Small laboratories and welding shops draw high-purity nitrogen or argon from cylinders. When a cylinder runs out, the line has to be fed from a second one while the first is replaced. They need a gas changeover manifold panel: a wall unit that takes two cylinders, feeds one line at a pressure the user sets, and shows cylinder pressure, line pressure and which cylinder is in use.

An attendant passes every shift and can correct the setting. Air, oil and grease must stay out of the gas. Cylinder changes bring in metal particles. The user's line has its own relief valve, set at 14 bar. The panel hangs in an unheated cylinder shelter without electricity.

| Item | Target or limit |
|---|---|
| Volume | 1,000 a year |
| Works cost | €450 at most |
| Width × height × depth from wall | 400 × 240 × 160 mm at most |
| Mass | 5 kg at most, hung by one person |
| Wall anchors | four M6, 300 × 190 mm apart |
| Cylinder connections | two, from below, 280 mm apart, 1/4 NPT female |
| Line connection | one, upward, 1/4 NPT female (ASME B1.20.1) |
| Cylinder pressure | 207 bar; proof 310 bar |
| Line pressure | 0 to 7 bar from a full cylinder; never to the relief setting in normal working |
| Flow | 150 standard L/min of nitrogen, cylinder at 20 bar |
| Hand torque | 3 N·m at most on any control |
| Life | 3,000 shut-offs per cylinder side |
| Outward leakage | 10⁻⁵ mbar·L/s of helium at most |
| Temperature | -40 to +74 °C |
| Service | wearing parts replaced from the front, pipework in place |

**Design reasoning**

**One regulator or two**

The brief asks for two cylinders, one line and an attendant every shift. An automatic changeover would use two regulators set slightly apart. One regulator's body and bonnet already weigh about 0.9 kg, so a second set, with its inner parts and knob, would take a 4.0 kg panel to 5.1 kg, past the limit, and add the dearest assembly again. With €450 to spend and someone there to turn a knob, I use two hand valves, a tee and one regulator.

The same money decides single stage against two stage. A single stage drifts as the cylinder empties, because inlet pressure helps to hold its poppet shut. I accept that, since the setting can be corrected by hand, and work out the drift below.

**Shutting off 207 bar without a sliding seal**

A packed needle valve is cheap, but its stem slides through a seal and carries grease towards the gas. A bellows valve is clean but needs welded bellows. I choose a diaphragm valve: five domed foils of 301 spring steel, each 0.1 mm thick, clamped at the rim. Flattening a dome of 67.8 mm radius bends a 0.1 mm foil in two directions, to 195,000 × 0.05 / (0.7 × 67.8) = 205 MPa; a single 0.5 mm foil would see 1,030 MPa from bending alone.

Gas on the whole 18 mm free diameter would push up with 254 mm² × 20.7 MPa = 5.3 kN. A 17-4PH clamp ring with a domed underside backs the open foils, all but its 8.2 mm bore: 53 mm² × 20.7 = 1.1 kN. As the valve shuts, the foils leave the ring in the middle and bring more gas load onto the stem. With that, and the force to flatten them and press the seat, I estimate 2.2 kN. On a greased M12 × 1 thread and a 5 mm pivot, at a friction of 0.1, that takes 0.35 + 1.44 + 0.37 = 2.2 N·m. The full 5.3 kN would take over 5 N·m and fail the brief.

The stem turns on a loose aluminium bronze button, so the foils feel thrust and no rubbing. They meet the PCTFE seat after 0.40 mm, or 145 degrees. At 190 degrees the stem's collar lands on the clamp ring, so a strong hand cannot crush the seat; it is pressed by 0.12 mm at its inner edge. The price is that the button, the ring and the seat's height must be held to 0.02 mm.

The shut valve also sees the other cylinder's pressure from its outlet side. That would squeeze a free plastic ring inward, so the seat sits in a groove whose 4.6 mm inner wall backs its bore. The groove's outer edge is staked over it.

The body has a port on each side and one below. The unused side port takes a bought plug, so one body serves left and right. A fixed disc under a window in each knob shows open or shut, once it has its printed marks.

**Holding the line pressure**

The regulator's diaphragm is 0.12 mm 316L foil, free over 38 mm, with a plate of 20 mm foot on it. The mean diameter is 29 mm, which gives 660 mm². The range spring (4 mm wire, 23 mm outside, 3.5 active coils) has about 109 N/mm. The knob lands on the bonnet after 6.75 turns of M10 × 1, with about 740 N on the spring.

The orifice is 2.5 mm and the seat's cone opens to 3.8 mm. A full cylinder holds the poppet shut with 102 to 235 N, depending on where the cone seals, and the poppet spring adds 23 N. The highest setting from a full cylinder is therefore (740 - 23 - 235) / 660 = 0.73 N/mm², or 7.3 bar, at worst. As the cylinder empties, the outlet rises by 1.5 to 3.6 bar. A 4 mm orifice would give at least 3.9 bar, so I stay small.

Around the poppet's 1.5 mm nose the orifice leaves 3.1 mm². Choked nitrogen passes roughly 8 L/min per mm² and bar, so 20 bar gives nearly 500 L/min at full lift, before losses in the valve and filter.

A 10 µm filter at the foot of the seat's holder keeps particles from the regulator; the valve seats, upstream of it, stay exposed, so each inlet needs a filter disc too. Filter, holder, spring, poppet, seat and retainer form a cartridge that screws in from the front. Its retainer stands metal to metal on the body round a PTFE flat seal. At 25 N·m on M18 × 1 it clamps with about 7 kN, against 177 mm² × 31 MPa = 5.5 kN at proof.

**Pipes that must end in one plane**

The connections are 1/4 NPT, so I use the same taper thread inside: two turned 316L tubes, a nipple and a 316 tee. Welding would leak less, but needs a jig and makes every repair a cutting job. Taper threads stop at uncertain depths. The screws under the bodies therefore pass through 13 mm slots, which give an M5 screw 4 mm either way: along the tubes at the valves, along the nipple at the regulator.

Those screws come from behind, and their heads with washers stand 6.2 mm high. A flat plate thick enough to sink them would be about 8 mm and 4.4 kg, for a total near 7 kg. A 2 mm 304 sheet bent into a 15 mm hat section weighs about 1.2 kg and leaves 13 mm behind the deck.

A gauge has to come off with the pipework in place. As it is unscrewed, its case sweeps 31.5 mm from the socket's axis, and with the bodies straight on the deck that axis would be only 20 mm above it. A 15 mm steel block under each body makes it 35 mm and leaves 3.5 mm clear. The three blocks weigh 0.14 kg, and M5 × 25 screws reach through them. A union at each gauge would also do, but it would push the gauge outward and add joints that can leak.

**Making 1,000 a year**

The bodies are turned from 316L bar, with straight drillings from open faces; a thread relief behind each port lets the tool run out. At this volume I see no case for forging dies. The tee is investment cast, because its three arms would waste bar, then drilled and threaded. Bonnets, stems, rings and the cartridge's solid pieces are turned, and the springs are coiled. The foils are cut and pressed. The panel is laser cut and bent with one inside radius. The blocks are sawn from 15 mm square 304 bar and drilled.

The valve knobs are moulded in glass-filled nylon and the indicator discs in ABS. The regulator knob has thick lobes that would sink in ABS, so it is phenolic, moulded over a brass insert. Gauges, filter, pipe plugs, screws, washers and nuts are bought.

**Putting it together**

Every piece that meets the gas has to be degreased first, as turning leaves oil on it. I build the cartridge on the bench, then load the regulator from the front: seal, cartridge, diaphragm, slip ring, plate, spring, button, bonnet and knob. The gauges follow, then nipple, tee, tubes and finished valves, turned until the three bases share a plane. The three blocks are laid over the panel's slots, and the pipework goes onto them and is screwed from behind. The panel is hung before the cylinder hoses go on, as they pass close to the lower anchors.

**Check against the brief**

- Cost: not costed, so €450 isn't shown; quotes for all pieces, inlet valves included, are needed before release. One regulator, one stage, a common valve body and the sheet panel serve it.
- Size: met as drawn, 340 × 209 × 156 mm, with the gauges' overhang and the regulator knob backed right out. Whether the inlet valves fit in the 67 mm below the inlets, 36 mm to the panel's edge and the 31 mm of height left, must still be checked.
- Mass: met as drawn, 4.0 kg; the inlet valves, still to be weighed, may add 1.0 kg.
- Anchors and connections: met nominally; slots at 300 × 190 mm, inlets 280 mm apart, though each valve may sit up to 4 mm off as its threads make up; the buyer must be asked whether the hoses allow that.
- 207 bar and proof: to be tested. The tee's 2.4 mm wall at the thread sees 3.44 × 31 = 107 MPa at proof, without the wedging of the taper thread. The valve neck, 2 mm thick, carries 9.74 kN / 151 mm² = 64.5 MPa plus its tightening load. The 280 bar inlet gauge must be replaced by a plug for this test.
- Line pressure: not shown yet. The calculated 7.3 bar from a full cylinder is only 4% over the 7 bar asked, which the spring's tolerance can use up, so the insert's place on the screw has to be set against a gauge on each regulator. From a nearly empty cylinder the highest setting gives (740 - 23) / 660 = 1.09 N/mm², or 10.9 bar, below the 14 bar relief setting but at the very end of the 11 bar gauge, which must give way to a 16 bar one.
- Flow: to be tested.
- Hand torque: to be tested; 2.2 N·m at the valves and about 0.7 N·m at the regulator.
- Life: to be tested. I estimate 1,250 MPa in the valve foils at the stop, which is high for strip of 1,500 MPa strength. Their fatigue over 3,000 shut-offs has to be worked out, and the dome made lower if they don't last.
- Leakage: to be tested. Ten taped joints inside the panel are the likeliest leaks, and the inlet valves will add more; if all together can't be brought under 10⁻⁵ mbar·L/s, those of the pipes and plugs must be welded.
- Temperature: to be tested. Over 60 °C of cooling the valve seat shrinks 0.019 mm more than the steel, out of 0.12 mm.
- Service: missed for the valve seats, which are staked in, so a worn one costs a body. The stake must give way to a removable ring, whose room beside the outlet drillings has to be worked out. Foils, the regulator cartridge and the gauges do come out from the front.

Four more points follow from my choices. The panel has no non-return valves, so with both hand valves open the fuller cylinder feeds the emptier one, or blows out where a hose is taken off. Nor can a hose be emptied before a change or flushed of air after it, so the need to keep air out of the gas is missed. Each inlet needs a non-return valve behind its filter disc and, ahead of both, a bleed valve piped outdoors; their cost, their length and the way past them to the lower anchors have to be worked out. Gas then stays trapped behind the non-return valves, so the panel must be emptied through the line before service. It has no relief valve, so a failed regulator seat relies on the one in the line. With the seat gone, the retainer's 2.6 mm bore leaves 3.54 mm² round the nose, and without losses nitrogen passes about 12 L/min per mm² and bar. The line's valve must therefore pass at least 3.54 × 12 × 207 = 8,800 L/min: the buyer has to confirm it, or the panel needs its own. The poppet's nose is stressed to 195 MPa at worst, more than annealed 316L is sure to bear, so the poppet is turned from cold-drawn bar. And both gauges stand to the right of the regulator with their sockets towards it, so the dials lean 57 and 123 degrees from upright: readable, but not at a glance. The gauge maker must be asked for dials printed at those angles.

The model that follows still lacks the inlet valves with their filters, the removable seat rings, the 16 bar gauge and the discs' marks. The inlet valves with their filters and the relief valve's capacity must be settled before any panel goes to a user; the seat rings before series production.

design.py (build123d, millimetres) builds the pieces and their assembly, and ends with product, the parts list, where each made piece names the folder of its shop programs. Its other words: bodies: what moves as one, the first standing still; joins: how the copies of a body hold; joints: a tree, each at 0 in the pose drawn; after: joints that move first; holds_by: the pair that keeps a setting, or hand, or load; stops: copies that meet at the end of a range; followers: pushed along until they touch; springs: their two ends; order: each copy with the way it comes from, and how far; show: about six seconds of the product at work; stands: false if it is held, hung or bolted down; mounted: what a wall, door or bench holds; bends: pressed aside as the other moves; yearly: how many are made in a year; spec: the ratings, loads, sizes and flows of such a product. Part 1 of 2:

FILE: design.py
"""Manual gas changeover panel: two diaphragm valves feed one regulator with two gauges."""
from math import radians, sqrt, tan

from build123d import *


# Panel, and where the three bodies stand on it
PANEL_L, PANEL_W, PANEL_H, DECK_W = 340, 205, 15, 165
SHEET, BEND_R = 2, 2
SLOT_L, SLOT_W, SLOT_X, SLOT_Y = 12, 7, 150, 95  # for M6 wall screws
VALVE_X, VALVE_Y, REG_Y, PORT_Z = 140, -45, 46, 20
BLOCK_L, BLOCK_W, BLOCK_H = 30, 15, 15  # lifts each body, so that a gauge's case clears the deck as it is unscrewed
BASE_Z = PANEL_H + BLOCK_H
PIPE_Z = BASE_Z + PORT_Z
FOOT_PITCH, FOOT_D, FOOT_CORE, FOOT_CLEAR = 19, 5, 4.2, 5.5  # two M5 screws under each body
FOOT_TAPPED, FOOT_DRILLED, FOOT_SLOT = 8.5, 10.5, 13  # each slot takes up 4 either way, as the taper threads make up
FOOT_SCREW_L, WASHER_D, WASHER_T = 25, 9.2, 1.2

# All ports and pipe ends: 1/4-18 NPT (ASME B1.20.1), drawn plain at the pipe's diameter and without their PTFE tape
NPT_D, NPT_PITCH, NPT_CORE, NPT_MOUTH, NPT_LEAD = 13.72, 1.411, 11.1, 14.6, 1.2
NPT_HAND_TIGHT, NPT_TURNS = 5.8, 2.5  # and so many turns with the spanner
NPT_ENGAGED = round(NPT_HAND_TIGHT + NPT_TURNS * NPT_PITCH, 1)
NPT_LENGTH = 11.5  # of a pipe's thread: a turn more than the standard's 10, to bring each part upright
NPT_DEPTH, NPT_RELIEF_D, NPT_RELIEF_W, NPT_DRILLED = 10.7, 13, 1.6, 12.7  # a port's full thread (10 in the standard) runs out into a groove, which a pipe may enter
INLET_WAY, CROSS_WAY, OUTLET_WAY, LOW_WAY, SUMP, DRILL_POINT = 4, 3.5, 3, 4, 2.5, 0.18  # gas drillings, and a 140 degree point in diameters
FINE, RELIEF_W, RELIEF_CUT = 1, 2, 1.4  # pitch and relief of the fine threads
EDGE, LEAD = 0.3, 0.7  # a broken edge; the lead of a thread
DRAFT = 0.02  # of the mouldings, per mm

# Pipework
TEE_RUN, TEE_BRANCH, TEE_D, TEE_AF, TEE_FLATS = 52, 27, 18.5, 19, 34
PIPE_BORE, FLATS_AF, FLATS_L = 7, 12, 15
TUBE_HEX, TUBE_HEX_L, TUBE_HEX_BEVEL, TUBE_STUD, TUBE_FLATS_AT = 21, 6.5, 1, 13.7, 21
PLUG_L, PLUG_KEY = 11, 6.35

# Valve body; heights from its base
VALVE_D, VALVE_H, NECK_D, NECK_TOP, NECK_FILLET = 42, 34, 26, 50, 1
VALVE_PORTS = (-90, 0, 180)  # inlet, then two outlets
LAND_Z, FLOOR_Z, POCKET_Z, VALVE_WAY_R = 37, 36.65, 31.25, 7.3  # diaphragm land, gas chamber, seat groove, outlet drillings
GLAND_D, GLAND_Z, GLAND_CORE_Z, FOIL_BORE = 22, 41, 39, 20.2  # M22 x 1 for the bonnet

# Inside the valve
SEAT_D, SEAT_H, SEAT_LIP, PRESS = 9, 6, 7, 0.04  # the seat is tall and its lip wide, so that it springs back from the 0.12 that it is pressed
SEAT_BORE, SEAT_WAY = 4.6, 3  # the wall between them backs the seat against the other cylinder's pressure
STAKE, STAKE_R, STAKE_W, STAKE_DEPTH = 0.4, 5.1, 0.6, 0.22  # the lip over the seat, and the ring punch's groove
FOIL_D, FOIL_FREE, FOIL_T, FOILS, DOME = 20, 18, 0.1, 5, 0.6
DOME_LEVELS = [(0, DOME), (FOIL_FREE / 2, 0), (FOIL_D / 2, 0)]
DOME_R = ((FOIL_FREE / 2) ** 2 + DOME ** 2) / (2 * DOME)
RING_H, RING_BORE = 3.5, 8.2
PRESSER_D, PRESSER_R, PIVOT_D, PIVOT_H = 8, 50, 5, 0.8  # the button stands still on the foils, and the stem turns on its greased pivot
STEM_D, COLLAR_D, COLLAR_H = 12, 15, 2.5
SQUARE, SQUARE_D, SQUARE_L, SQUARE_PLAY, STEM_END_D, STEM_END_L = 8, STEM_D - 2 * LEAD, 7.5, 0.15, 5, 7.8
VALVE_TURN = 190  # until the collar lands on the ring and saves the seat, which the foils meet at 145
STROKE = VALVE_TURN / 360 * FINE
GLAND_AF, GLAND_NOSE, GLAND_HEX_Z, GLAND_HEX_H, GLAND_H, GLAND_ROOM, SPIGOT_D = 24, 2, 10, 4.5, 18.5, 15.6, 21
FLAG_D, FLAG_H, FLAG_WALL, FLAG_GRIP = 34, 17, 1.8, 3
RING_Z = LAND_Z + FOILS * FOIL_T
GLAND_SEAT_Z = RING_Z + RING_H
PRESSER_Z = RING_Z + DOME
STEM_Z = GLAND_SEAT_Z + STROKE
PRESSER_H = STEM_Z - PRESSER_Z  # this, the ring's height and the seat's over the land are held to 0.02
ROOM_H = STROKE + COLLAR_H

# Valve knob; heights from its rim
WHEEL_Z, WHEEL_D, WHEEL_H, WHEEL_TOP_D, WHEEL_BEVEL, WHEEL_RIM = 51, 43.5, 26, 39.5, 2.5, 1.5
GRIPS, GRIP_R, GRIP_DEPTH, GRIP_END = 10, 9, 1.1, 6.5
LABEL_D, LABEL_T, WINDOW_R, WINDOW_AT, WINDOW_ANGLE = 37, 0.5, (10, 15.5), 65, 70
WHEEL_WALL, HUB_D, HUB_Z, WELL_D, WELL_Z = 2.5, 14.5, 10, 15, 18  # hub and nut well
SQUARE_AT = WHEEL_Z + HUB_Z - STEM_Z
STEM_L = SQUARE_AT + SQUARE_L + STEM_END_L

# Regulator body; heights from its base
REG_D, REG_SEAM, GAUGE_ANGLE, REG_AF, REG_FLATS_H = 50, 36, 33, 38, 4.5
HIGH_PORTS, LOW_PORTS = (-90, -GAUGE_ANGLE), (GAUGE_ANGLE, 90)  # inlet and its gauge; outlet gauge and the outlet
REG_H, CAP_THREAD, CHAMBER_D, CHAMBER_Z, REG_WAY_R = 47.5, 44, 38, 41, 12  # M44 x 1
RECESS_D, MEMBRANE_Z = 41, 46  # centres diaphragm and slip ring on the land
RETAINER_D, RETAINER_TAPPED_Z, RETAINER_Z = 18, 33, 31  # M18 x 1, and the floor on which the retainer is tightened
SEAL_ROOM, SEAL_GAP, PIT_D, PIT_Z = 15, 0.8, 12.2, 18  # the seal's room, and the inlet pit round the holder

# Inside the regulator
SEAL_D, SEAL_BORE, SEAL_T = 14.7, 12.4, 1  # shut in on four sides, it fills 96% of its room
FILTER_D, FILTER_T, FILTER_POCKET, PLENUM_D, PLENUM_Z = 9, 1.5, 1.7, 8, 2.2
HOLDER_D, HOLDER_L, HOLDER_AF, HOLDER_FLATS, HOLDER_BORE, HOLDER_FLOOR = 12, 9, 11, 7, 7, 3.5
HOLDER_THREAD, HOLDER_PITCH, HOLDER_SPIGOT, HOLDER_NOSE, HOLDER_TAPPED = 10, 0.75, 9.5, 2, 8
DISC_D, DISC_T, DISC_PRESS = 9, 2, 0.09  # seat and filter are pressed in; the gas presses the seat on against the retainer's roof, which backs its cone
ORIFICE, SEAT_MOUTH, CONE_SLOPE = 2.5, 3.8, tan(radians(30))
LIFT, OVERTRAVEL = 0.5, 0.5  # the plate's travel down to the retainer, and up from the shut poppet to the bonnet
RETAINER_AF, RETAINER_HEAD, RETAINER_NOSE_D, RETAINER_NOSE, RETAINER_BORE, GAS_SLOT_W, GAS_SLOT_H = 19, 4, 16.7, 2, 2.6, 2.5, 1.5
NOSE_D, NOSE_EDGE, CONE_D, POPPET_AF, POPPET_HEX_H, TAIL_D, TAIL_L = 1.5, 0.1, 5, 6, 2.5, 3.7, 3
POPPET_SPRING = dict(wire=1, outer=6, active_coils=6, free_length=13, fitted_length=11)
MEMBRANE_D, MEMBRANE_T, WAVE, BACKING_R = 40.8, 0.12, 0.5, 9  # plate and slip ring back the wave with this radius
PLATE_D, PLATE_FOOT_D, PLATE_H, GUIDE_D, GUIDE_H = 30, 20, 3, 14.5, 2.5
SLIP_BORE, SLIP_H, BEAD_D, BEAD_H = PLATE_D + 0.3, PLATE_H + OVERTRAVEL, 39.2, 0.3  # the bead seals the diaphragm's rim
WAVE_LEVELS = [(0, 0), (PLATE_FOOT_D / 2, 0), ((PLATE_FOOT_D + CHAMBER_D) / 4, WAVE), (CHAMBER_D / 2, 0), (MEMBRANE_D / 2, 0)]
RANGE_SPRING = dict(wire=4, outer=23, active_coils=3.5, free_length=34.1, fitted_length=34)
BUTTON_D, BUTTON_H, DIMPLE_D, DIMPLE_H = 24.7, 3, 6.5, 1.5  # the dimple holds grease
SCREW_D, SCREW_L, TIP_D, TIP_L, STOP_D, STOP_H, KEY_AF, KEY_DEPTH = 10, 37.5, 6, 2.5, 14, 2, 4, 4
SET_TURNS, BACK_TURNS = 6.75, 1  # from where the screw meets the spring: in to the highest setting, and out until its collar stops it
RETAINER_H = MEMBRANE_Z - LIFT - RETAINER_Z
HOLDER_Z, HOLDER_H = RETAINER_Z - HOLDER_L, HOLDER_L + HOLDER_SPIGOT
DISC_Z = HOLDER_Z + HOLDER_H
POPPET_Z = HOLDER_Z + HOLDER_FLOOR + POPPET_SPRING["fitted_length"]  # the spring's shoulder
CONE_AT = DISC_Z - POPPET_Z - CONE_SLOPE * (CONE_D - SEAT_MOUTH) / 2
CONE_TOP, MOUTH_H = CONE_AT + CONE_SLOPE * (CONE_D - NOSE_D) / 2, CONE_SLOPE * (SEAT_MOUTH - ORIFICE) / 2
PLATE_Z = MEMBRANE_Z + MEMBRANE_T
BUTTON_Z = PLATE_Z + PLATE_H + RANGE_SPRING["fitted_length"]
SCREW_Z = BUTTON_Z + BUTTON_H - DIMPLE_H

# Regulator bonnet; heights from its rim
CAP_Z, CAP_D, CAP_AF, CAP_SHOULDER, CAP_NECK_D = 36.6, 51, 48, 22, 35
CAP_H, CAP_TOP_D, CAP_NUT_THREAD, CAP_NUT_PITCH = 63.5, 32.5, (30, 46), 1.5  # M35 x 1.5 for a panel nut
CAP_BORE, CAP_RELIEF_D, VENT_D, VENT_Z = 25, 44.3, 3, 26  # spring room and its vent
CAP_LAND, CAP_CEILING = PLATE_Z + SLIP_H - CAP_Z, SCREW_Z + TIP_L + STOP_H + BACK_TURNS * FINE - CAP_Z

# Regulator knob; heights from its rim
KNOB_Z, KNOB_H, KNOB_RIM_D, KNOB_D, KNOB_WIDEST, KNOB_TOP_D, KNOB_ROUND = 73, 52, 47.5, 58, 42, 43, 12
FLUTES, FLUTE_R, FLUTE_DEPTH = 8, 16, 3
LID_D, LID_T = 40, 1.5
KNOB_BORE, KNOB_WEB, KNOB_HUB_D = 42, 4, 26
LID_SKIRT_D, LID_SKIRT_H, LID_GRIP, LID_GRIP_AT, LID_FINGER = 37, 9.5, 0.5, 8.5, 1  # the plug's fingers bear at their tips
INSERT_AF, INSERT_H, INSERT_WAIST = 17, 10, 15
INSERT_AT = CAP_Z + CAP_H + SET_TURNS * FINE - KNOB_Z  # the insert lands on the bonnet at the highest setting

# Gauges, 2 inch with the socket below; heights from the socket's axis
GAUGE_R, CASE_D, CASE_BACK, CASE_FRONT, GLASS_D, GLASS_H = 63, 51, -10, 15, 53, 3
SOCKET_AF, SOCKET_END, DIAL_D, DIAL_Z, DIAL_T, SWEEP = 14, 32, 49, 11, 0.5, 270

UP = (Align.CENTER, Align.CENTER, Align.MIN)
CUT = Mode.SUBTRACT


def rod(d, z0, z1, mode=Mode.ADD, top=None):
    """A round feature on the axis; with top it tapers to that diameter."""
    with Locations((0, 0, z0)):
        if top is None:
            Cylinder(d / 2, z1 - z0, align=UP, mode=mode)
        else:
            Cone(d / 2, top / 2, z1 - z0, align=UP, mode=mode)


def hexagon(af, z0, z1, mode=Mode.ADD):
    with BuildSketch(Plane.XY.offset(z0), mode=Mode.PRIVATE) as section:
        RegularPolygon(af / 2, 6, major_radius=False)
    extrude(section.sketch, z1 - z0, mode=mode)


def sag(radius, d):
    """Height of a spherical cap of this diameter."""
    return radius - sqrt(radius ** 2 - d ** 2 / 4)


def rims(piece, *places):
    """The round edges about the axis at these (diameter, height)."""
    return [e for e in piece.edges().filter_by(GeomType.CIRCLE) if any(abs(2 * e.radius - d) + (e.arc_center - Vector(0, 0, z)).length < 0.01 for d, z in places)]


def drilled(d, depth):
    """A blind hole down from the current places, with the drill's point."""
    rod(d, -depth, 0, CUT)
    rod(0, -depth - DRILL_POINT * d, -depth, CUT, top=d)


def facing(angle, r, z):
    """The mouth of a radial hole."""
    return Rot(Z=angle) * Pos(r, 0, z) * Rot(Y=90)


def npt_ports(*mouths):
    with Locations(*mouths):
        drilled(NPT_CORE, NPT_DRILLED)
        rod(NPT_D, -NPT_DEPTH, 0, CUT)
        rod(NPT_RELIEF_D, -NPT_DEPTH - NPT_RELIEF_W, -NPT_DEPTH, CUT)
        rod(NPT_D, (NPT_D - NPT_MOUTH) / 2, 0, CUT, top=NPT_MOUTH)


def foot_holes():
    with Locations(*[Location((side * FOOT_PITCH / 2, 0, 0), (180, 0, 0)) for side in (-1, 1)]):
        drilled(FOOT_CORE, FOOT_DRILLED)
        rod(FOOT_D, -FOOT_TAPPED, 0, CUT)


def flats(af, z0, z1, size=60):
    """Two spanner flats that face along x."""
    with Locations(*[(side * (af + size) / 2, 0, z0) for side in (-1, 1)]):
        Box(size, size, z1 - z0, align=UP, mode=CUT)


def window():
    """The sector through which the valve's state is read."""
    with BuildSketch(mode=Mode.PRIVATE) as sector:
        with BuildLine():
            inner, outer = (CenterArc((0, 0), r, WINDOW_AT, WINDOW_ANGLE) for r in WINDOW_R)
            Line(inner @ 0, outer @ 0)
            Line(inner @ 1, outer @ 1)
        make_face()
        fillet(sector.vertices(), 0.8)
    return sector.sketch


def foil_section(levels, t):
    """Half section of a diaphragm through (radius, height): a dome from the axis, and two arcs between other unlike heights."""
    with BuildSketch(Plane.XZ, mode=Mode.PRIVATE) as section:
        with BuildLine():
            for up in (0, t):
                points = [Vector(r, z + up) for r, z in levels]
                for a, b in zip(points, points[1:]):
                    if a.Y == b.Y:
                        Line(a, b)
                    elif a.X == 0:
                        TangentArc(a, b, tangent=(1, 0))
                    else:
                        TangentArc(a, (a + b) / 2, tangent=(1, 0))
                        TangentArc(b, (a + b) / 2, tangent=(-1, 0))
            for r, z in (levels[0], levels[-1]):
                Line((r, z), (r, z + t))
        make_face()
    return section.sketch


STANDS = [(-VALVE_X, VALVE_Y), (VALVE_X, VALVE_Y), (0, REG_Y)]
FEET = [(x + side * FOOT_PITCH / 2, y) for x, y in STANDS for side in (-1, 1)]
TEE_ARMS = [(0, TEE_RUN / 2), (180, TEE_RUN / 2), (90, TEE_BRANCH)]
TUBE_X = TEE_RUN / 2 - NPT_ENGAGED
TUBE_L = VALVE_X - VALVE_D / 2 + NPT_ENGAGED - TUBE_X
NIPPLE_Y = VALVE_Y + TEE_BRANCH - NPT_ENGAGED
NIPPLE_L = REG_Y - REG_D / 2 + NPT_ENGAGED - NIPPLE_Y


def along_pipe(foot):
    return 90 if foot[1] == REG_Y else 0


def make_panel():
    with BuildPart() as panel:
        with BuildSketch(Plane.YZ):
            with BuildLine():
                web, low, high = (DECK_W - SHEET) / 2, SHEET / 2, PANEL_H - SHEET / 2
                FilletPolyline((-PANEL_W / 2, low), (-web, low), (-web, high), (web, high), (web, low), (PANEL_W / 2, low), radius=BEND_R + SHEET / 2)
            trace(line_width=SHEET)
        extrude(amount=PANEL_L / 2, both=True)
        with BuildSketch():
            with GridLocations(2 * SLOT_X, 2 * SLOT_Y, 2, 2):
                SlotOverall(SLOT_L, SLOT_W)
            for foot in FEET:
                with Locations(foot):
                    SlotOverall(FOOT_SLOT, FOOT_CLEAR, rotation=along_pipe(foot))
        extrude(amount=PANEL_H, mode=CUT)
    return panel.part


def make_foot_block():
    with BuildPart() as block:
        Box(BLOCK_L, BLOCK_W, BLOCK_H, align=UP)
        with GridLocations(FOOT_PITCH, 0, 2, 1):
            Hole(FOOT_CLEAR / 2)
    return block.part


def tee_casting(stock=0):
    with BuildPart() as casting:
        with BuildSketch(Plane.YZ):
            RegularPolygon(TEE_AF / 2, 6, major_radius=False)
        extrude(amount=TEE_FLATS / 2, both=True)
        with BuildSketch(Plane.XZ):
            RegularPolygon(TEE_AF / 2, 6, major_radius=False)
        extrude(amount=-TEE_FLATS / 2)
        fillet([e for e in casting.edges() if e.center().Y > 0 and abs(abs(e.center().X) - e.center().Y) < 0.01], 3)  # the crotches
        for angle, reach in TEE_ARMS:
            with Locations(facing(angle, 0, 0)):
                rod(TEE_D, 0, reach + stock)
    return casting.part


def make_tee():
    with BuildPart() as tee:
        add(tee_casting())
        npt_ports(*[facing(angle, reach, 0) for angle, reach in TEE_ARMS])
        Cylinder(PIPE_BORE / 2, TEE_RUN, rotation=(0, 90, 0), mode=CUT)
        with Locations(facing(90, TEE_BRANCH, 0)):
            drilled(PIPE_BORE, TEE_BRANCH - 1)
    return tee.part


def make_long_tube():
    with BuildPart() as tube:
        shoulder = TUBE_L - TUBE_STUD
        rod(TUBE_HEX, shoulder - TUBE_HEX_L, shoulder - TUBE_HEX_L + TUBE_HEX_BEVEL, top=TUBE_HEX + 4 * TUBE_HEX_BEVEL)
        rod(TUBE_HEX + 4 * TUBE_HEX_BEVEL, shoulder - TUBE_HEX_L + TUBE_HEX_BEVEL, shoulder - TUBE_HEX_BEVEL)
        rod(TUBE_HEX + 4 * TUBE_HEX_BEVEL, shoulder - TUBE_HEX_BEVEL, shoulder, top=TUBE_HEX)
        hexagon(TUBE_HEX, 0, TUBE_L, Mode.INTERSECT)
        rod(NPT_D, 0, TUBE_L)
        chamfer(rims(tube, (NPT_D, 0), (NPT_D, TUBE_L)), NPT_LEAD)
        flats(FLATS_AF, TUBE_FLATS_AT - FLATS_L / 2, TUBE_FLATS_AT + FLATS_L / 2)
        Hole(PIPE_BORE / 2)
    return tube.part


def make_nipple():
    with BuildPart() as nipple:
        rod(NPT_D, 0, NIPPLE_L)
        chamfer(nipple.edges().filter_by(GeomType.CIRCLE), NPT_LEAD)
        flats(FLATS_AF, (NIPPLE_L - FLATS_L) / 2, (NIPPLE_L + FLATS_L) / 2)
        Hole(PIPE_BORE / 2)
    return nipple.part


def valve_blank():
    with BuildPart() as body:
        rod(VALVE_D, 0, VALVE_H)
        rod(NECK_D, VALVE_H, NECK_TOP)
        fillet(rims(body, (NECK_D, VALVE_H)), NECK_FILLET)
        chamfer(rims(body, (VALVE_D, 0), (VALVE_D, VALVE_H), (NECK_D, NECK_TOP)), EDGE)
        for d, z in ((GLAND_D, GLAND_Z), (GLAND_D - FINE, GLAND_CORE_Z), (FOIL_BORE, LAND_Z), (FOIL_FREE, FLOOR_Z), (SEAT_D, POCKET_Z)):
            rod(d, z, NECK_TOP, CUT)
        rod(SEAT_BORE, POCKET_Z, FLOOR_Z)  # inner wall of the seat's groove
        npt_ports(*[facing(a, VALVE_D / 2, PORT_Z) for a in VALVE_PORTS])
        with Locations(facing(VALVE_PORTS[0], VALVE_D / 2, PORT_Z)):
            drilled(CROSS_WAY, VALVE_D / 2)
        with Locations((0, 0, NECK_TOP)):
            drilled(SEAT_WAY, NECK_TOP - PORT_Z + SUMP)
            with GridLocations(2 * VALVE_WAY_R, 0, 2, 1):
                drilled(OUTLET_WAY, NECK_TOP - PORT_Z - 1)
        foot_holes()
    return body.part


def make_valve_body():
    with BuildPart() as body:
        add(valve_blank())
        with BuildSketch(Plane.XZ):
            Polygon((SEAT_D / 2 - STAKE, FLOOR_Z), (SEAT_D / 2, FLOOR_Z - STAKE), (SEAT_D / 2, FLOOR_Z), align=None)
        revolve(axis=Axis.Z)
        with BuildSketch(Plane.XZ):
            Polygon((STAKE_R - STAKE_W / 2, FLOOR_Z), (STAKE_R, FLOOR_Z - STAKE_DEPTH), (STAKE_R + STAKE_W / 2, FLOOR_Z), align=None)
        revolve(axis=Axis.Z, mode=CUT)
    return body.part


def make_valve_seat():
    with BuildPart() as seat:
        lip = (SEAT_D - SEAT_LIP) / 2
        rod(SEAT_D + PRESS, 0, SEAT_H - lip)
        rod(SEAT_D + PRESS, SEAT_H - lip, SEAT_H, top=SEAT_LIP)
        Hole(SEAT_BORE / 2)
        chamfer(rims(seat, (SEAT_D + PRESS, 0), (SEAT_BORE, 0)), EDGE)
    return seat.part


def make_valve_diaphragm():
    with BuildPart() as foil:
        revolve(foil_section(DOME_LEVELS, FOIL_T), Axis.Z)
    return foil.part


def make_clamp_ring():
    with BuildPart() as ring:
        with BuildSketch(Plane.XZ):
            with BuildLine():
                lip = (RING_BORE / 2, DOME - sag(DOME_R, RING_BORE))
                Polyline((FOIL_FREE / 2, 0), (FOIL_D / 2, 0), (FOIL_D / 2, RING_H), (RING_BORE / 2, RING_H), lip)
                RadiusArc(lip, (FOIL_FREE / 2, 0), DOME_R)  # backs the dome against the gas
            make_face()
        revolve(axis=Axis.Z)
        chamfer(rims(ring, (FOIL_D, RING_H)), EDGE)
    return ring.part


def make_presser_button():
    with BuildPart() as button:
        shoulder = PRESSER_H - PIVOT_H
        with BuildSketch(Plane.XZ):
            with BuildLine():
                crown = TangentArc((0, 0), (PRESSER_D / 2, sag(PRESSER_R, PRESSER_D)), tangent=(1, 0))
                Polyline(crown @ 1, (PRESSER_D / 2, shoulder), (0, shoulder), (0, 0))
            make_face()
        revolve(axis=Axis.Z)
        rod(PIVOT_D, shoulder, PRESSER_H)
    return button.part


def make_valve_stem():
    with BuildPart() as stem:
        rod(COLLAR_D, 0, COLLAR_H)
        rod(STEM_D - RELIEF_CUT, COLLAR_H, COLLAR_H + RELIEF_W)
        rod(STEM_D, COLLAR_H + RELIEF_W, SQUARE_AT)  # M12 x 1, greased
        chamfer(rims(stem, (STEM_D, SQUARE_AT)), LEAD)
        with BuildSketch(Plane.XY.offset(SQUARE_AT)):
            Rectangle(SQUARE, SQUARE)
            Circle(SQUARE_D / 2, mode=Mode.INTERSECT)
        extrude(amount=SQUARE_L)
        rod(STEM_END_D, SQUARE_AT + SQUARE_L, STEM_L)  # M5
        chamfer(rims(stem, (STEM_END_D, STEM_L)), LEAD)
    return stem.part


def make_valve_bonnet():
    with BuildPart() as bonnet:
        rod(FOIL_D, 0, GLAND_NOSE)
        rod(GLAND_D, GLAND_NOSE, GLAND_HEX_Z - RELIEF_W)  # M22 x 1
        rod(GLAND_D - RELIEF_CUT, GLAND_HEX_Z - RELIEF_W, GLAND_HEX_Z)
        hexagon(GLAND_AF, GLAND_HEX_Z, GLAND_HEX_Z + GLAND_HEX_H)
        rod(SPIGOT_D, GLAND_HEX_Z + GLAND_HEX_H, GLAND_H)  # knurled for the indicator, drawn plain
        chamfer(rims(bonnet, (GLAND_D, GLAND_NOSE), (SPIGOT_D, GLAND_H)), LEAD)
        rod(GLAND_ROOM, 0, ROOM_H, CUT)
        Hole(STEM_D / 2)
    return bonnet.part


def make_indicator():
    with BuildPart() as flag:
        sleeve = SPIGOT_D + 2 * FLAG_WALL
        rod(sleeve, 0, FLAG_H - FLAG_WALL, top=sleeve + 2 * DRAFT * FLAG_H)
        rod(FLAG_D, FLAG_H - FLAG_WALL, FLAG_H)
        rod(SPIGOT_D - 0.1, 0, FLAG_GRIP, CUT)
        rod(SPIGOT_D - 0.1, FLAG_GRIP, FLAG_H, CUT, top=SPIGOT_D + 2 * DRAFT * FLAG_H)
    return flag.part


def make_valve_knob():
    with BuildPart() as knob:
        shoulder, floor, taper = WHEEL_H - WHEEL_BEVEL, WHEEL_H - LABEL_T, 2 * DRAFT * WHEEL_H
        rod(WHEEL_D - WHEEL_RIM, 0, WHEEL_RIM, top=WHEEL_D)
        rod(WHEEL_D, WHEEL_RIM, shoulder, top=WHEEL_D - taper)
        rod(WHEEL_D - taper, shoulder, WHEEL_H, top=WHEEL_TOP_D)
        with PolarLocations(WHEEL_D / 2 + GRIP_R - GRIP_DEPTH, GRIPS, start_angle=180 / GRIPS):
            with Locations(Location((0, 0, GRIP_END), (0, -1.2, 0))):
                Cylinder(GRIP_R, WHEEL_H, align=UP, mode=CUT)
                Sphere(GRIP_R, mode=CUT)
        bore = WHEEL_D - 2 * WHEEL_WALL
        rod(bore, 0, floor - WHEEL_WALL, CUT, top=bore - taper)
        rod(HUB_D, HUB_Z, WELL_Z, top=HUB_D + taper / 2)
        rod(WELL_D + 3, WELL_Z - WHEEL_WALL, floor, top=WELL_D + 3 + taper / 3)
        fillet(knob.edges().filter_by_position(Axis.Z, floor - WHEEL_WALL, floor - WHEEL_WALL).filter_by(GeomType.CIRCLE), 0.7)
        rod(WELL_D, WELL_Z, WHEEL_H, CUT, top=WELL_D + taper / 3)
        rod(LABEL_D + 0.3, floor, WHEEL_H, CUT)
        with BuildSketch(Plane.XY.offset(WELL_Z)):
            RectangleRounded(SQUARE + SQUARE_PLAY, SQUARE + SQUARE_PLAY, 0.5)
        extrude(amount=HUB_Z - WELL_Z, taper=-0.6, mode=CUT)
        extrude(window(), WHEEL_H, mode=CUT)
    return knob.part


def make_valve_label():
    with BuildPart() as label:
        rod(LABEL_D, 0, LABEL_T)
        extrude(window(), LABEL_T, mode=CUT)
    return label.part


def make_regulator_body():
    with BuildPart() as body:
        rod(REG_D, 0, REG_SEAM)
        rod(CAP_THREAD - RELIEF_CUT, REG_SEAM, REG_SEAM + RELIEF_W)
        rod(CAP_THREAD, REG_SEAM + RELIEF_W, REG_H)
        chamfer(rims(body, (REG_D, 0), (REG_D, REG_SEAM)), EDGE)
        chamfer(rims(body, (CAP_THREAD, REG_H)), LEAD)
        flats(REG_AF, 0, REG_FLATS_H)
        for d, z in ((RECESS_D, MEMBRANE_Z), (CHAMBER_D, CHAMBER_Z), (RETAINER_D, RETAINER_TAPPED_Z), (RETAINER_D - FINE, RETAINER_Z), (SEAL_ROOM, RETAINER_Z - SEAL_GAP), (PIT_D, PIT_Z)):
            rod(d, z, REG_H, CUT)
        npt_ports(*[facing(a, REG_D / 2, PORT_Z) for a in HIGH_PORTS + LOW_PORTS])
        with Locations(*[facing(a, REG_D / 2, PORT_Z) for a in HIGH_PORTS]):
            drilled(CROSS_WAY, REG_D / 2 - INLET_WAY)
        with Locations(*[Rot(Z=a) * Pos(REG_WAY_R, 0, REG_H) for a in LOW_PORTS]):
            drilled(LOW_WAY, REG_H - PORT_Z - 1)
        foot_holes()
    return body.part


def make_flat_seal():
    with BuildPart() as seal:
        rod(SEAL_D, 0, SEAL_T)
        Hole(SEAL_BORE / 2)
    return seal.part


def make_seat_holder():
    """Screws into the retainer up to its shoulder, and keeps the seat in."""
    with BuildPart() as holder:
        rod(HOLDER_D, 0, HOLDER_L)
        rod(DISC_D, HOLDER_L, HOLDER_H)
        rod(HOLDER_THREAD, HOLDER_L + RELIEF_W, HOLDER_H - HOLDER_NOSE)  # M10 x 0.75
        chamfer(rims(holder, (HOLDER_D, 0), (HOLDER_THREAD, HOLDER_H - HOLDER_NOSE), (DISC_D, HOLDER_H)), EDGE)
        flats(HOLDER_AF, 0, HOLDER_FLATS)
        rod(FILTER_D - DISC_PRESS, 0, FILTER_POCKET, CUT)
        rod(PLENUM_D, 0, PLENUM_Z, CUT)  # lets the gas through the filter's whole face
        rod(HOLDER_BORE, HOLDER_FLOOR, HOLDER_H, CUT)
        Hole(INLET_WAY / 2)
    return holder.part


def make_poppet():
    """The hexagon guides it in the holder and lets the gas past."""
    with BuildPart() as poppet:
        rod(TAIL_D, -TAIL_L, 0)
        hexagon(POPPET_AF, 0, POPPET_HEX_H)
        rod(CONE_D, POPPET_HEX_H, CONE_AT)
        rod(CONE_D, CONE_AT, CONE_TOP, top=NOSE_D)
        rod(NOSE_D, CONE_AT, MEMBRANE_Z - POPPET_Z)
        chamfer(rims(poppet, (TAIL_D, -TAIL_L)), EDGE)
        chamfer(rims(poppet, (NOSE_D, MEMBRANE_Z - POPPET_Z)), NOSE_EDGE)
    return poppet.part


def make_regulator_seat():
    with BuildPart() as seat:
        rod(DISC_D + DISC_PRESS, 0, DISC_T)
        chamfer(rims(seat, (DISC_D + DISC_PRESS, DISC_T)), EDGE)
        rod(SEAT_MOUTH, 0, MOUTH_H, CUT, top=ORIFICE)
        Hole(ORIFICE / 2)
    return seat.part


def make_seat_retainer():
    """Tightened to 25 N m, its nose stands on the body's floor, metal to metal, round the seal."""
    with BuildPart() as retainer:
        head, core = RETAINER_H - RETAINER_HEAD, HOLDER_THREAD - HOLDER_PITCH
        rod(RETAINER_NOSE_D, 0, head)
        rod(RETAINER_NOSE_D, RETAINER_NOSE, RETAINER_NOSE + LEAD, top=RETAINER_D)
        rod(RETAINER_D, RETAINER_NOSE + LEAD, head - RELIEF_W)  # M18 x 1
        hexagon(RETAINER_AF, head, RETAINER_H)
        chamfer(rims(retainer, (RETAINER_NOSE_D, 0)), NOSE_EDGE)
        for d, z in ((HOLDER_THREAD, HOLDER_TAPPED), (core, HOLDER_SPIGOT - EDGE), (DISC_D, HOLDER_SPIGOT + DISC_T)):
            rod(d, 0, z, CUT)
        rod(core, HOLDER_SPIGOT - EDGE, HOLDER_SPIGOT, CUT, top=DISC_D)  # leads the seat in
        Hole(RETAINER_BORE / 2)
        with Locations((0, 0, RETAINER_H - GAS_SLOT_H)):  # stays open when the diaphragm lands on the head
            Box(GAS_SLOT_W, 2 * RETAINER_AF, GAS_SLOT_H, align=UP, mode=CUT)
    return retainer.part


def make_regulator_diaphragm():
    with BuildPart() as foil:
        revolve(foil_section(WAVE_LEVELS, MEMBRANE_T), Axis.Z)
    return foil.part


def make_slip_ring():
    """Clamps the diaphragm's rim and stands still, while the bonnet turns on its greased top."""
    with BuildPart() as ring:
        with BuildSketch(Plane.XZ):
            with BuildLine():
                backing = TangentArc((CHAMBER_D / 2, 0), (SLIP_BORE / 2, sag(BACKING_R, CHAMBER_D - SLIP_BORE)), tangent=(-1, 0))
                Polyline(backing @ 1, (SLIP_BORE / 2, SLIP_H), (MEMBRANE_D / 2, SLIP_H), (MEMBRANE_D / 2, BEAD_H), (BEAD_D / 2, BEAD_H), (BEAD_D / 2, 0), backing @ 0)
            make_face()
        revolve(axis=Axis.Z)
        chamfer(rims(ring, (MEMBRANE_D, SLIP_H), (SLIP_BORE, SLIP_H)), EDGE)
    return ring.part


def make_diaphragm_plate():
    with BuildPart() as plate:
        with BuildSketch(Plane.XZ):
            with BuildLine():
                backing = TangentArc((PLATE_FOOT_D / 2, 0), (PLATE_D / 2, sag(BACKING_R, PLATE_D - PLATE_FOOT_D)), tangent=(1, 0))
                Polyline(backing @ 1, (PLATE_D / 2, PLATE_H), (0, PLATE_H), (0, 0), backing @ 0)
            make_face()
        revolve(axis=Axis.Z)
        rod(GUIDE_D, PLATE_H, PLATE_H + GUIDE_H)
        chamfer(rims(plate, (GUIDE_D, PLATE_H + GUIDE_H)), EDGE)
    return plate.part


def make_spring_button():
    with BuildPart() as button:
        rod(GUIDE_D, -GUIDE_H, 0)
        rod(BUTTON_D, 0, BUTTON_H)
        chamfer(rims(button, (GUIDE_D, -GUIDE_H), (BUTTON_D, BUTTON_H)), EDGE)
        rod(DIMPLE_D, BUTTON_H - DIMPLE_H, BUTTON_H, CUT)
    return button.part


def make_adjusting_screw():
    with BuildPart() as screw:
        collar_top = TIP_L + STOP_H
        rod(TIP_D, 0, TIP_L)
        rod(STOP_D, TIP_L, collar_top)
        rod(SCREW_D - RELIEF_CUT, collar_top, collar_top + RELIEF_W)
        rod(SCREW_D, collar_top + RELIEF_W, SCREW_L)  # M10 x 1
        chamfer(rims(screw, (TIP_D, 0)), EDGE)
        chamfer(rims(screw, (SCREW_D, SCREW_L)), LEAD)
        with Locations((0, 0, SCREW_L)):
            drilled(KEY_AF, KEY_DEPTH + 1.5)
        hexagon(KEY_AF, SCREW_L - KEY_DEPTH, SCREW_L, CUT)  # holds it while the nut is jammed
    return screw.part


def make_regulator_bonnet():
    with BuildPart() as bonnet:
        rod(CAP_D, 0, CAP_SHOULDER)
        rod(CAP_NECK_D, CAP_SHOULDER, CAP_NUT_THREAD[1])
        rod(CAP_TOP_D, CAP_NUT_THREAD[1], CAP_H)
        fillet(rims(bonnet, (CAP_NECK_D, CAP_SHOULDER)), NECK_FILLET)
        chamfer(rims(bonnet, (CAP_D, 0), (CAP_D, CAP_SHOULDER), (CAP_NECK_D, CAP_NUT_THREAD[1]), (CAP_TOP_D, CAP_H)), LEAD)
        flats(CAP_AF, 0, CAP_SHOULDER)
        for d, z in ((CAP_THREAD, CAP_LAND), (CAP_BORE, CAP_CEILING), (SCREW_D, CAP_H)):
            rod(d, 0, z, CUT)
        rod(CAP_RELIEF_D, CAP_LAND - RELIEF_W, CAP_LAND, CUT)
        chamfer(rims(bonnet, (CAP_THREAD, 0)), EDGE)
        chamfer(rims(bonnet, (CAP_BORE, CAP_LAND)), LEAD)  # leads the button in
        with Locations(facing(90, CAP_NECK_D / 2, VENT_Z)):
            Hole(VENT_D / 2, CAP_NECK_D / 4)
    return bonnet.part


def make_knob_insert():
    with BuildPart() as insert:
        hexagon(INSERT_AF, 0, INSERT_H)
        rod(2 * INSERT_AF, (INSERT_H - RELIEF_W) / 2, (INSERT_H + RELIEF_W) / 2, CUT)
        rod(INSERT_WAIST, 0, INSERT_H)
        Hole(SCREW_D / 2)  # M10 x 1
    return insert.part


def make_regulator_knob():
    with BuildPart() as knob:
        with BuildSketch(Plane.XZ):
            with BuildLine():
                Polyline((KNOB_TOP_D / 2, KNOB_H), (0, KNOB_H), (0, 0), (KNOB_RIM_D / 2, 0), (KNOB_D / 2, KNOB_WIDEST))
                RadiusArc((KNOB_TOP_D / 2, KNOB_H), (KNOB_D / 2, KNOB_WIDEST), KNOB_ROUND)
            make_face()
        revolve(axis=Axis.Z)
        deepest = KNOB_D / 2 - FLUTE_DEPTH
        with BuildPart(mode=Mode.PRIVATE) as flute:
            for r, z in ((KNOB_RIM_D / 2 - 0.2, 0), (deepest, KNOB_WIDEST), (deepest - 0.3, KNOB_H)):
                with BuildSketch(Plane((r + FLUTE_R, 0, z))):
                    Circle(FLUTE_R)
            loft(ruled=True)
        with PolarLocations(0, FLUTES, start_angle=180 / FLUTES):
            add(flute.part, mode=CUT)
        web = INSERT_AT + (INSERT_H - KNOB_WEB) / 2
        rod(KNOB_BORE, 0, web, CUT, top=KNOB_BORE - 2 * DRAFT * web)
        grip = KNOB_H - LID_T - LID_GRIP_AT + 1
        rod(LID_SKIRT_D, web + KNOB_WEB, grip, CUT)
        rod(LID_SKIRT_D, grip, KNOB_H - LID_T, CUT, top=LID_SKIRT_D + 1.5)
        rod(LID_D + 0.3, KNOB_H - LID_T, KNOB_H, CUT)
        rod(KNOB_HUB_D, INSERT_AT + 0.5, INSERT_AT + INSERT_H - 0.5)
        with Locations((0, 0, INSERT_AT)):
            add(make_knob_insert(), mode=CUT)
        Hole(SCREW_D / 2 + 1)
    return knob.part


def make_knob_plug():
    with BuildPart() as plug:
        rod(LID_D, 0, LID_T)
        tip, inside = LID_SKIRT_D + LID_GRIP, LID_SKIRT_D - 2 * LID_FINGER
        rod(tip, -LID_GRIP_AT, 0, top=tip + 0.2)
        rod(LID_SKIRT_D - 0.3, -LID_SKIRT_H, -LID_GRIP_AT, top=tip)
        rod(inside + 0.2, -LID_SKIRT_H, 0, CUT, top=inside)
        fillet(rims(plug, (inside, 0)), 0.5)
        with BuildSketch():  # leaves six springy fingers
            with PolarLocations(LID_SKIRT_D / 2, 6):
                Rectangle(8, 10)
        extrude(amount=-LID_SKIRT_H, taper=-2, mode=CUT)
    return plug.part


def make_spring(wire, outer, fitted_length, **_):
    with BuildPart() as spring:
        rod(outer, 0, fitted_length)
        Hole(outer / 2 - wire)
    return spring.part


def make_poppet_spring():
    return make_spring(**POPPET_SPRING)


def make_range_spring():
    return make_spring(**RANGE_SPRING)


# Bought parts

def make_filter():
    with BuildPart() as disc:
        rod(FILTER_D, 0, FILTER_T)
        chamfer(disc.edges().filter_by(GeomType.CIRCLE), 0.2)
    return disc.part


def make_port_plug():
    with BuildPart() as plug:
        rod(NPT_D, 0, PLUG_L)
        chamfer(plug.edges().filter_by(GeomType.CIRCLE), LEAD)
        hexagon(PLUG_KEY, PLUG_L / 2, PLUG_L, CUT)
    return plug.part


def make_body_screw():
    with BuildPart() as screw:
        rod(FOOT_D, -FOOT_SCREW_L, 0)
        rod(8.5, 0, 5)
        chamfer(rims(screw, (FOOT_D, -FOOT_SCREW_L), (8.5, 5)), 0.5)
        hexagon(4, 2.5, 5, CUT)
    return screw.part


def make_washer(d, bore, t):
    with BuildPart() as washer:
        rod(d, 0, t)
        Hole(bore / 2)
    return washer.part


def make_lock_washer():
    with BuildPart() as washer:
        add(make_washer(WASHER_D, FOOT_D + 0.1, WASHER_T))
        with Locations(Location((WASHER_D / 2, 0, WASHER_T / 2), (30, 0, 0))):
            Box(WASHER_D / 2, 0.3, 4 * WASHER_T, mode=CUT)
    return washer.part


def make_nut(d, af, h):
    with BuildPart() as nut:
        hexagon(af, 0, h)
        Hole(d / 2)
    return nut.part


def make_lock_nut():
    with BuildPart() as nut:
        hexagon(8, 0, 4.7)
        rod(7.5, 4.7, 6.2, top=6.4)
        Hole(STEM_END_D / 2)
    return nut.part


SOCKET_TIP = GAUGE_R - REG_D / 2 + NPT_ENGAGED


def make_gauge_case():
    with BuildPart() as case:
        rod(CASE_D, CASE_BACK, CASE_FRONT)
        fillet(rims(case, (CASE_D, CASE_BACK)), 2)
        with Locations(facing(180, 0, 0)):  # the socket
            Box(SOCKET_AF, SOCKET_AF, SOCKET_END, align=UP)
            rod(NPT_D, SOCKET_END, SOCKET_TIP - 1)
            rod(NPT_D, SOCKET_TIP - 1, SOCKET_TIP, top=NPT_D - 2)
            rod(OUTLET_WAY, SOCKET_END - 3, SOCKET_TIP, CUT)
        rod(DIAL_D, DIAL_Z, CASE_FRONT, CUT)
        with Locations((0, 0, CASE_FRONT - 3)):
            with PolarLocations(CASE_D / 2 + 1.4, 4, start_angle=35):  # dimples that lock the window
                Sphere(2, mode=CUT)
    return case.part


def make_gauge_dial():
    with BuildPart() as dial:
        with BuildSketch(Plane.XY.offset(DIAL_Z)):
            Circle(DIAL_D / 2)
            for ticks, length, width in ((51, 2, 0.25), (11, 4, 0.5)):  # printed ticks, cut through
                with PolarLocations(DIAL_D / 2 - 2 - length / 2, ticks, -SWEEP / 2, SWEEP, endpoint=True):
                    Rectangle(length, width, mode=CUT)
        extrude(amount=DIAL_T)
        rod(1.5, DIAL_Z, DIAL_Z + 2.5)
    return dial.part


def make_gauge_pointer():
    with BuildPart() as pointer:
        with BuildSketch(Plane.XY.offset(DIAL_Z + 1.5).rotated((0, 0, SWEEP / 2))):
            Polygon((-10, -1), (20, -0.2), (20, 0.2), (-10, 1), align=None)
            Circle(2.5)
            Circle(0.8, mode=CUT)
        extrude(amount=0.5)
    return pointer.part


def make_gauge_window():
    with BuildPart() as glass:
        rod(GLASS_D, CASE_FRONT, CASE_FRONT + GLASS_H)
        fillet(rims(glass, (GLASS_D, CASE_FRONT + GLASS_H)), 1.5)
        rod(DIAL_D, DIAL_Z + DIAL_T, CASE_FRONT)
        rod(DIAL_D - 2, DIAL_Z, CASE_FRONT + GLASS_H / 2, CUT)
    return glass.part


valves = [Pos(x, y, BASE_Z) for x, y in STANDS[:2]]
regulator = Pos(0, REG_Y, BASE_Z)
gauges = [regulator * Rot(Z=a) * Pos(GAUGE_R, 0, PORT_Z) for a in (-GAUGE_ANGLE, GAUGE_ANGLE)]
under = [Location((x, y, PANEL_H - SHEET), (180, 0, 0)) for x, y in FEET]


def in_valves(piece, *heights):
    return [valve * Pos(Z=z) * piece for valve in valves for z in heights]

if __name__ == "__main__":
    knob = regulator * Pos(Z=KNOB_Z) * Rot(Z=180 / FLUTES)
    tube, plug, lock_washer, screw = make_long_tube(), make_port_plug(), make_lock_washer(), make_body_screw()
    block = make_foot_block()
    case, dial, pointer, glass = make_gauge_case(), make_gauge_dial(), make_gauge_pointer(), make_gauge_window()
    assembly = Compound(children=[
        Location() * make_panel(),  # Panel-1
        *[Pos(x, y, PANEL_H) * block for x, y in STANDS],  # Foot block
        Pos(0, VALVE_Y, PIPE_Z) * make_tee(),  # Tee-1
        Pos(0, VALVE_Y, 0) * facing(180, TUBE_X, PIPE_Z) * Rot(Z=-50) * tube,  # Long tube-1
        Pos(0, VALVE_Y, 0) * facing(0, TUBE_X, PIPE_Z) * tube,  # Long tube-2
        facing(90, NIPPLE_Y, PIPE_Z) * Rot(Z=90) * make_nipple(),  # Nipple-1
        *in_valves(make_valve_body(), 0),  # Valve body
        *in_valves(make_valve_seat(), POCKET_Z),  # Valve seat
        *in_valves(make_valve_diaphragm(), *[LAND_Z + k * FOIL_T for k in range(FOILS)]),  # Valve diaphragm
        *in_valves(make_clamp_ring(), RING_Z),  # Clamp ring
        *in_valves(make_presser_button(), PRESSER_Z),  # Presser button
        *in_valves(make_valve_stem(), STEM_Z),  # Valve stem
        *in_valves(make_valve_bonnet(), GLAND_SEAT_Z),  # Valve bonnet
        *in_valves(make_indicator(), GLAND_SEAT_Z + GLAND_HEX_Z + GLAND_HEX_H),  # Indicator
        *in_valves(make_valve_knob(), WHEEL_Z),  # Valve knob
        *in_valves(make_washer(10, 5.3, 1), WHEEL_Z + WELL_Z),  # Stem washer
        *in_valves(make_lock_nut(), WHEEL_Z + WELL_Z + 1),  # Stem nut
        *in_valves(make_valve_label(), WHEEL_Z + WHEEL_H - LABEL_T),  # Valve label
        *[valve * facing(a, VALVE_D / 2 - NPT_ENGAGED, PORT_Z) * plug for valve, a in zip(valves, (180, 0))],  # Port plug
        regulator * make_regulator_body(),  # Regulator body-1
        regulator * Pos(Z=RETAINER_Z - SEAL_GAP) * make_flat_seal(),  # Flat seal-1
        regulator * Pos(Z=HOLDER_Z + FILTER_POCKET - FILTER_T) * make_filter(),  # Filter-1
        regulator * Pos(Z=HOLDER_Z) * make_seat_holder(),  # Seat holder-1
        regulator * Pos(Z=HOLDER_Z + HOLDER_FLOOR) * make_poppet_spring(),  # Poppet spring-1
        regulator * Pos(Z=POPPET_Z) * make_poppet(),  # Poppet-1
        regulator * Pos(Z=DISC_Z) * make_regulator_seat(),  # Regulator seat-1
        regulator * Pos(Z=RETAINER_Z) * make_seat_retainer(),  # Seat retainer-1
        regulator * Pos(Z=MEMBRANE_Z) * make_regulator_diaphragm(),  # Regulator diaphragm-1
        regulator * Pos(Z=PLATE_Z) * make_slip_ring(),  # Slip ring-1
        regulator * Pos(Z=PLATE_Z) * make_diaphragm_plate(),  # Diaphragm plate-1
        regulator * Pos(Z=PLATE_Z + PLATE_H) * make_range_spring(),  # Range spring-1
        regulator * Pos(Z=BUTTON_Z) * make_spring_button(),  # Spring button-1
        regulator * Pos(Z=SCREW_Z) * make_adjusting_screw(),  # Adjusting screw-1
        regulator * Pos(Z=CAP_Z) * make_regulator_bonnet(),  # Regulator bonnet-1
        knob * Pos(Z=INSERT_AT) * make_knob_insert(),  # Knob insert-1
        knob * make_regulator_knob(),  # Regulator knob-1
        knob * Pos(Z=INSERT_AT + INSERT_H) * make_nut(SCREW_D, 16, 5),  # Knob nut-1
        knob * Pos(Z=KNOB_H - LID_T) * make_knob_plug(),  # Knob plug-1
        gauges[0] * case,  # Inlet gauge case-1
        gauges[0] * dial,  # Inlet gauge dial-1
        gauges[0] * pointer,  # Inlet gauge pointer-1
        gauges[0] * glass,  # Inlet gauge window-1
        gauges[1] * case,  # Outlet gauge case-1
        gauges[1] * dial,  # Outlet gauge dial-1
        gauges[1] * pointer,  # Outlet gauge pointer-1
        gauges[1] * glass,  # Outlet gauge window-1
        *[place * lock_washer for place in under],  # Lock washer
        *[place * Pos(Z=WASHER_T) * screw for place in under],  # Body screw
    ])


def made(folder, material, finish="stainless steel", *threads, **more):
    return {"folder": folder, "material": material, "finish": finish, **({"threads": list(threads)} if threads else {}), **more}


def thread(male, d, pitch, start, end):
    return {"male": male, "d": d, "pitch": pitch, **({"taper": "1:16"} if d == NPT_D else {}), "from": list(start), "to": list(end)}


def axial(male, d, z0, z1, pitch=FINE):
    return thread(male, d, pitch, (0, 0, z0), (0, 0, z1))


def npt_female(angles, r, z):
    return [thread(False, NPT_D, NPT_PITCH, facing(a, r, z).position, facing(a, r - NPT_DEPTH, z).position) for a in angles]


def npt_ends(length):
    return axial(True, NPT_D, 0, NPT_LENGTH, NPT_PITCH), axial(True, NPT_D, length - NPT_LENGTH, length, NPT_PITCH)


def put(*copies, way=(0, 0, 1), travel=60):
    return [{"put": [copy], "from": list(way), "travel": travel} for copy in copies]


def at(place, z=0):
    return list((place * Pos(Z=z)).position)


def foils(n):
    return [f"Valve diaphragm-{(n - 1) * FOILS + k + 1}" for k in range(FOILS)]


def valve_steps(n, outward):
    head = [{"put": [f"Valve stem-{n}"]}, *put(f"Valve bonnet-{n}")]
    return [{"put": [f"Valve body-{n}"]}, *put(f"Valve seat-{n}", *foils(n), f"Clamp ring-{n}", f"Presser button-{n}"), {"group": f"head {n}", "steps": head},
            *put(f"@head {n}", *[f"{name}-{n}" for name in ("Indicator", "Valve knob", "Stem washer", "Stem nut", "Valve label")]), *put(f"Port plug-{n}", way=outward)]


WETTED, Z, DOWN = "stainless steel 316L", [0, 0, 1], (0, 0, -1)
GAUGE_BAR = {"Inlet": 280, "Outlet": 11}  # for 207 bar in and 0 to 7 bar out
GAUGE_PARTS = {
    "case": {"material": "stainless steel 316", "finish": "chrome", "grams": 95, "threads": [thread(True, NPT_D, NPT_PITCH, (-SOCKET_END, 0, 0), (-SOCKET_TIP, 0, 0))]},
    "dial": {"material": "aluminium", "finish": "white paint", "grams": 2.5},
    "pointer": {"material": "aluminium", "finish": "black paint", "grams": 0.2},
    "window": {"material": "PC", "finish": "clear", "grams": 5},
}
SIDES = {1: "left", 2: "right"}
INLETS = [valve * facing(-90, VALVE_D / 2, PORT_Z) for valve in valves]
OUTLET = regulator * facing(90, REG_D / 2, PORT_Z)
FLOWING = {"setting": -360 * SET_TURNS, "lift": -LIFT}
BOTH_SHUT = {**FLOWING, "left valve": -VALVE_TURN, "right valve": -VALVE_TURN}

product = {
    "name": "Manual gas changeover panel",
    "yearly": 1000,
    "pieces": {
        "Panel": made("panel", "stainless steel 304", "chrome"),
        "Foot block": made("foot_block", "stainless steel 304"),
        "Tee": made("tee", "stainless steel 316", "stainless steel", *npt_female((0, 180), TEE_RUN / 2, 0), *npt_female((90,), TEE_BRANCH, 0)),
        "Long tube": made("long_tube", WETTED, "stainless steel", *npt_ends(TUBE_L)),
        "Nipple": made("nipple", WETTED, "stainless steel", *npt_ends(NIPPLE_L)),
        "Valve body": made("valve_body", WETTED, "stainless steel", axial(False, GLAND_D, GLAND_Z, NECK_TOP), *npt_female(VALVE_PORTS, VALVE_D / 2, PORT_Z), set=True),
        "Valve seat": made("valve_seat", "PCTFE", "white plastic"),
        "Valve diaphragm": made("valve_diaphragm", "stainless spring steel 301", flexible=True),  # temper +C1500; it works at 1250 MPa at most
        "Clamp ring": made("clamp_ring", "stainless steel 17-4PH"),
        "Presser button": made("presser_button", "bronze CuAl10", "bronze"),
        "Valve stem": made("valve_stem", "stainless steel 17-4PH", "stainless steel", axial(True, STEM_D, COLLAR_H + RELIEF_W, SQUARE_AT)),
        "Valve bonnet": made("valve_bonnet", "stainless steel 303", "stainless steel", axial(True, GLAND_D, GLAND_NOSE, GLAND_HEX_Z - RELIEF_W), axial(False, STEM_D, ROOM_H, GLAND_H)),
        "Indicator": made("indicator", "ABS", "grey plastic"),  # its printed open and shut marks are left off
        "Valve knob": made("valve_knob", "PA6-GF30", "black plastic"),
        "Valve label": made("valve_label", "PC", "white plastic"),
        "Regulator body": made("regulator_body", WETTED, "stainless steel", axial(True, CAP_THREAD, REG_SEAM + RELIEF_W, REG_H), axial(False, RETAINER_D, RETAINER_TAPPED_Z, CHAMBER_Z),
                               *npt_female(HIGH_PORTS + LOW_PORTS, REG_D / 2, PORT_Z)),
        "Flat seal": made("flat_seal", "PTFE", "white plastic"),
        "Seat holder": made("seat_holder", WETTED, "stainless steel", axial(True, HOLDER_THREAD, HOLDER_L + RELIEF_W, HOLDER_H - HOLDER_NOSE, HOLDER_PITCH)),
        "Poppet spring": made("poppet_spring", "stainless steel 316"),
        "Poppet": made("poppet", WETTED),  # cold-drawn bar, as its nose works at 195 MPa at most
        "Regulator seat": made("regulator_seat", "PCTFE", "white plastic"),
        "Seat retainer": made("seat_retainer", WETTED, "stainless steel", axial(True, RETAINER_D, RETAINER_NOSE + LEAD, RETAINER_H - RETAINER_HEAD - RELIEF_W), axial(False, HOLDER_THREAD, 0, HOLDER_TAPPED, HOLDER_PITCH)),
        "Regulator diaphragm": made("regulator_diaphragm", WETTED, flexible=True),  # foil rolled full hard, of 950 MPa yield; it works at 700 at most
        "Slip ring": made("slip_ring", "stainless steel 303"),
        "Diaphragm plate": made("diaphragm_plate", "stainless steel 303"),
        "Range spring": made("range_spring", "spring steel", "blackened steel"),
        "Spring button": made("spring_button", "brass C360", "brass"),
        "Adjusting screw": made("adjusting_screw", "stainless steel 303", "stainless steel", axial(True, SCREW_D, TIP_L + STOP_H + RELIEF_W, SCREW_L)),
        "Regulator bonnet": made("regulator_bonnet", "brass C360", "nickel", axial(False, CAP_THREAD, 0, CAP_LAND), axial(False, SCREW_D, CAP_CEILING, CAP_H)),
        "Knob insert": made("knob_insert", "brass C360", "brass", axial(False, SCREW_D, 0, INSERT_H)),
        "Regulator knob": made("regulator_knob", "bakelite", "black plastic"),  # phenolic, since ABS would sink in the thick lobes
        "Knob plug": made("knob_plug", "ABS", "black plastic", flexible=True),
        "Filter": {"bought": "sintered 316L filter disc 9 x 1.5, porous, 10 micron", "material": WETTED, "finish": "stainless steel", "grams": 0.5},
        "Port plug": {"bought": "hexagon socket pipe plug 1/4 NPT, 316, with PTFE tape", "material": "stainless steel 316", "finish": "stainless steel", "grams": 9, "threads": [axial(True, NPT_D, 0, PLUG_L, NPT_PITCH)]},
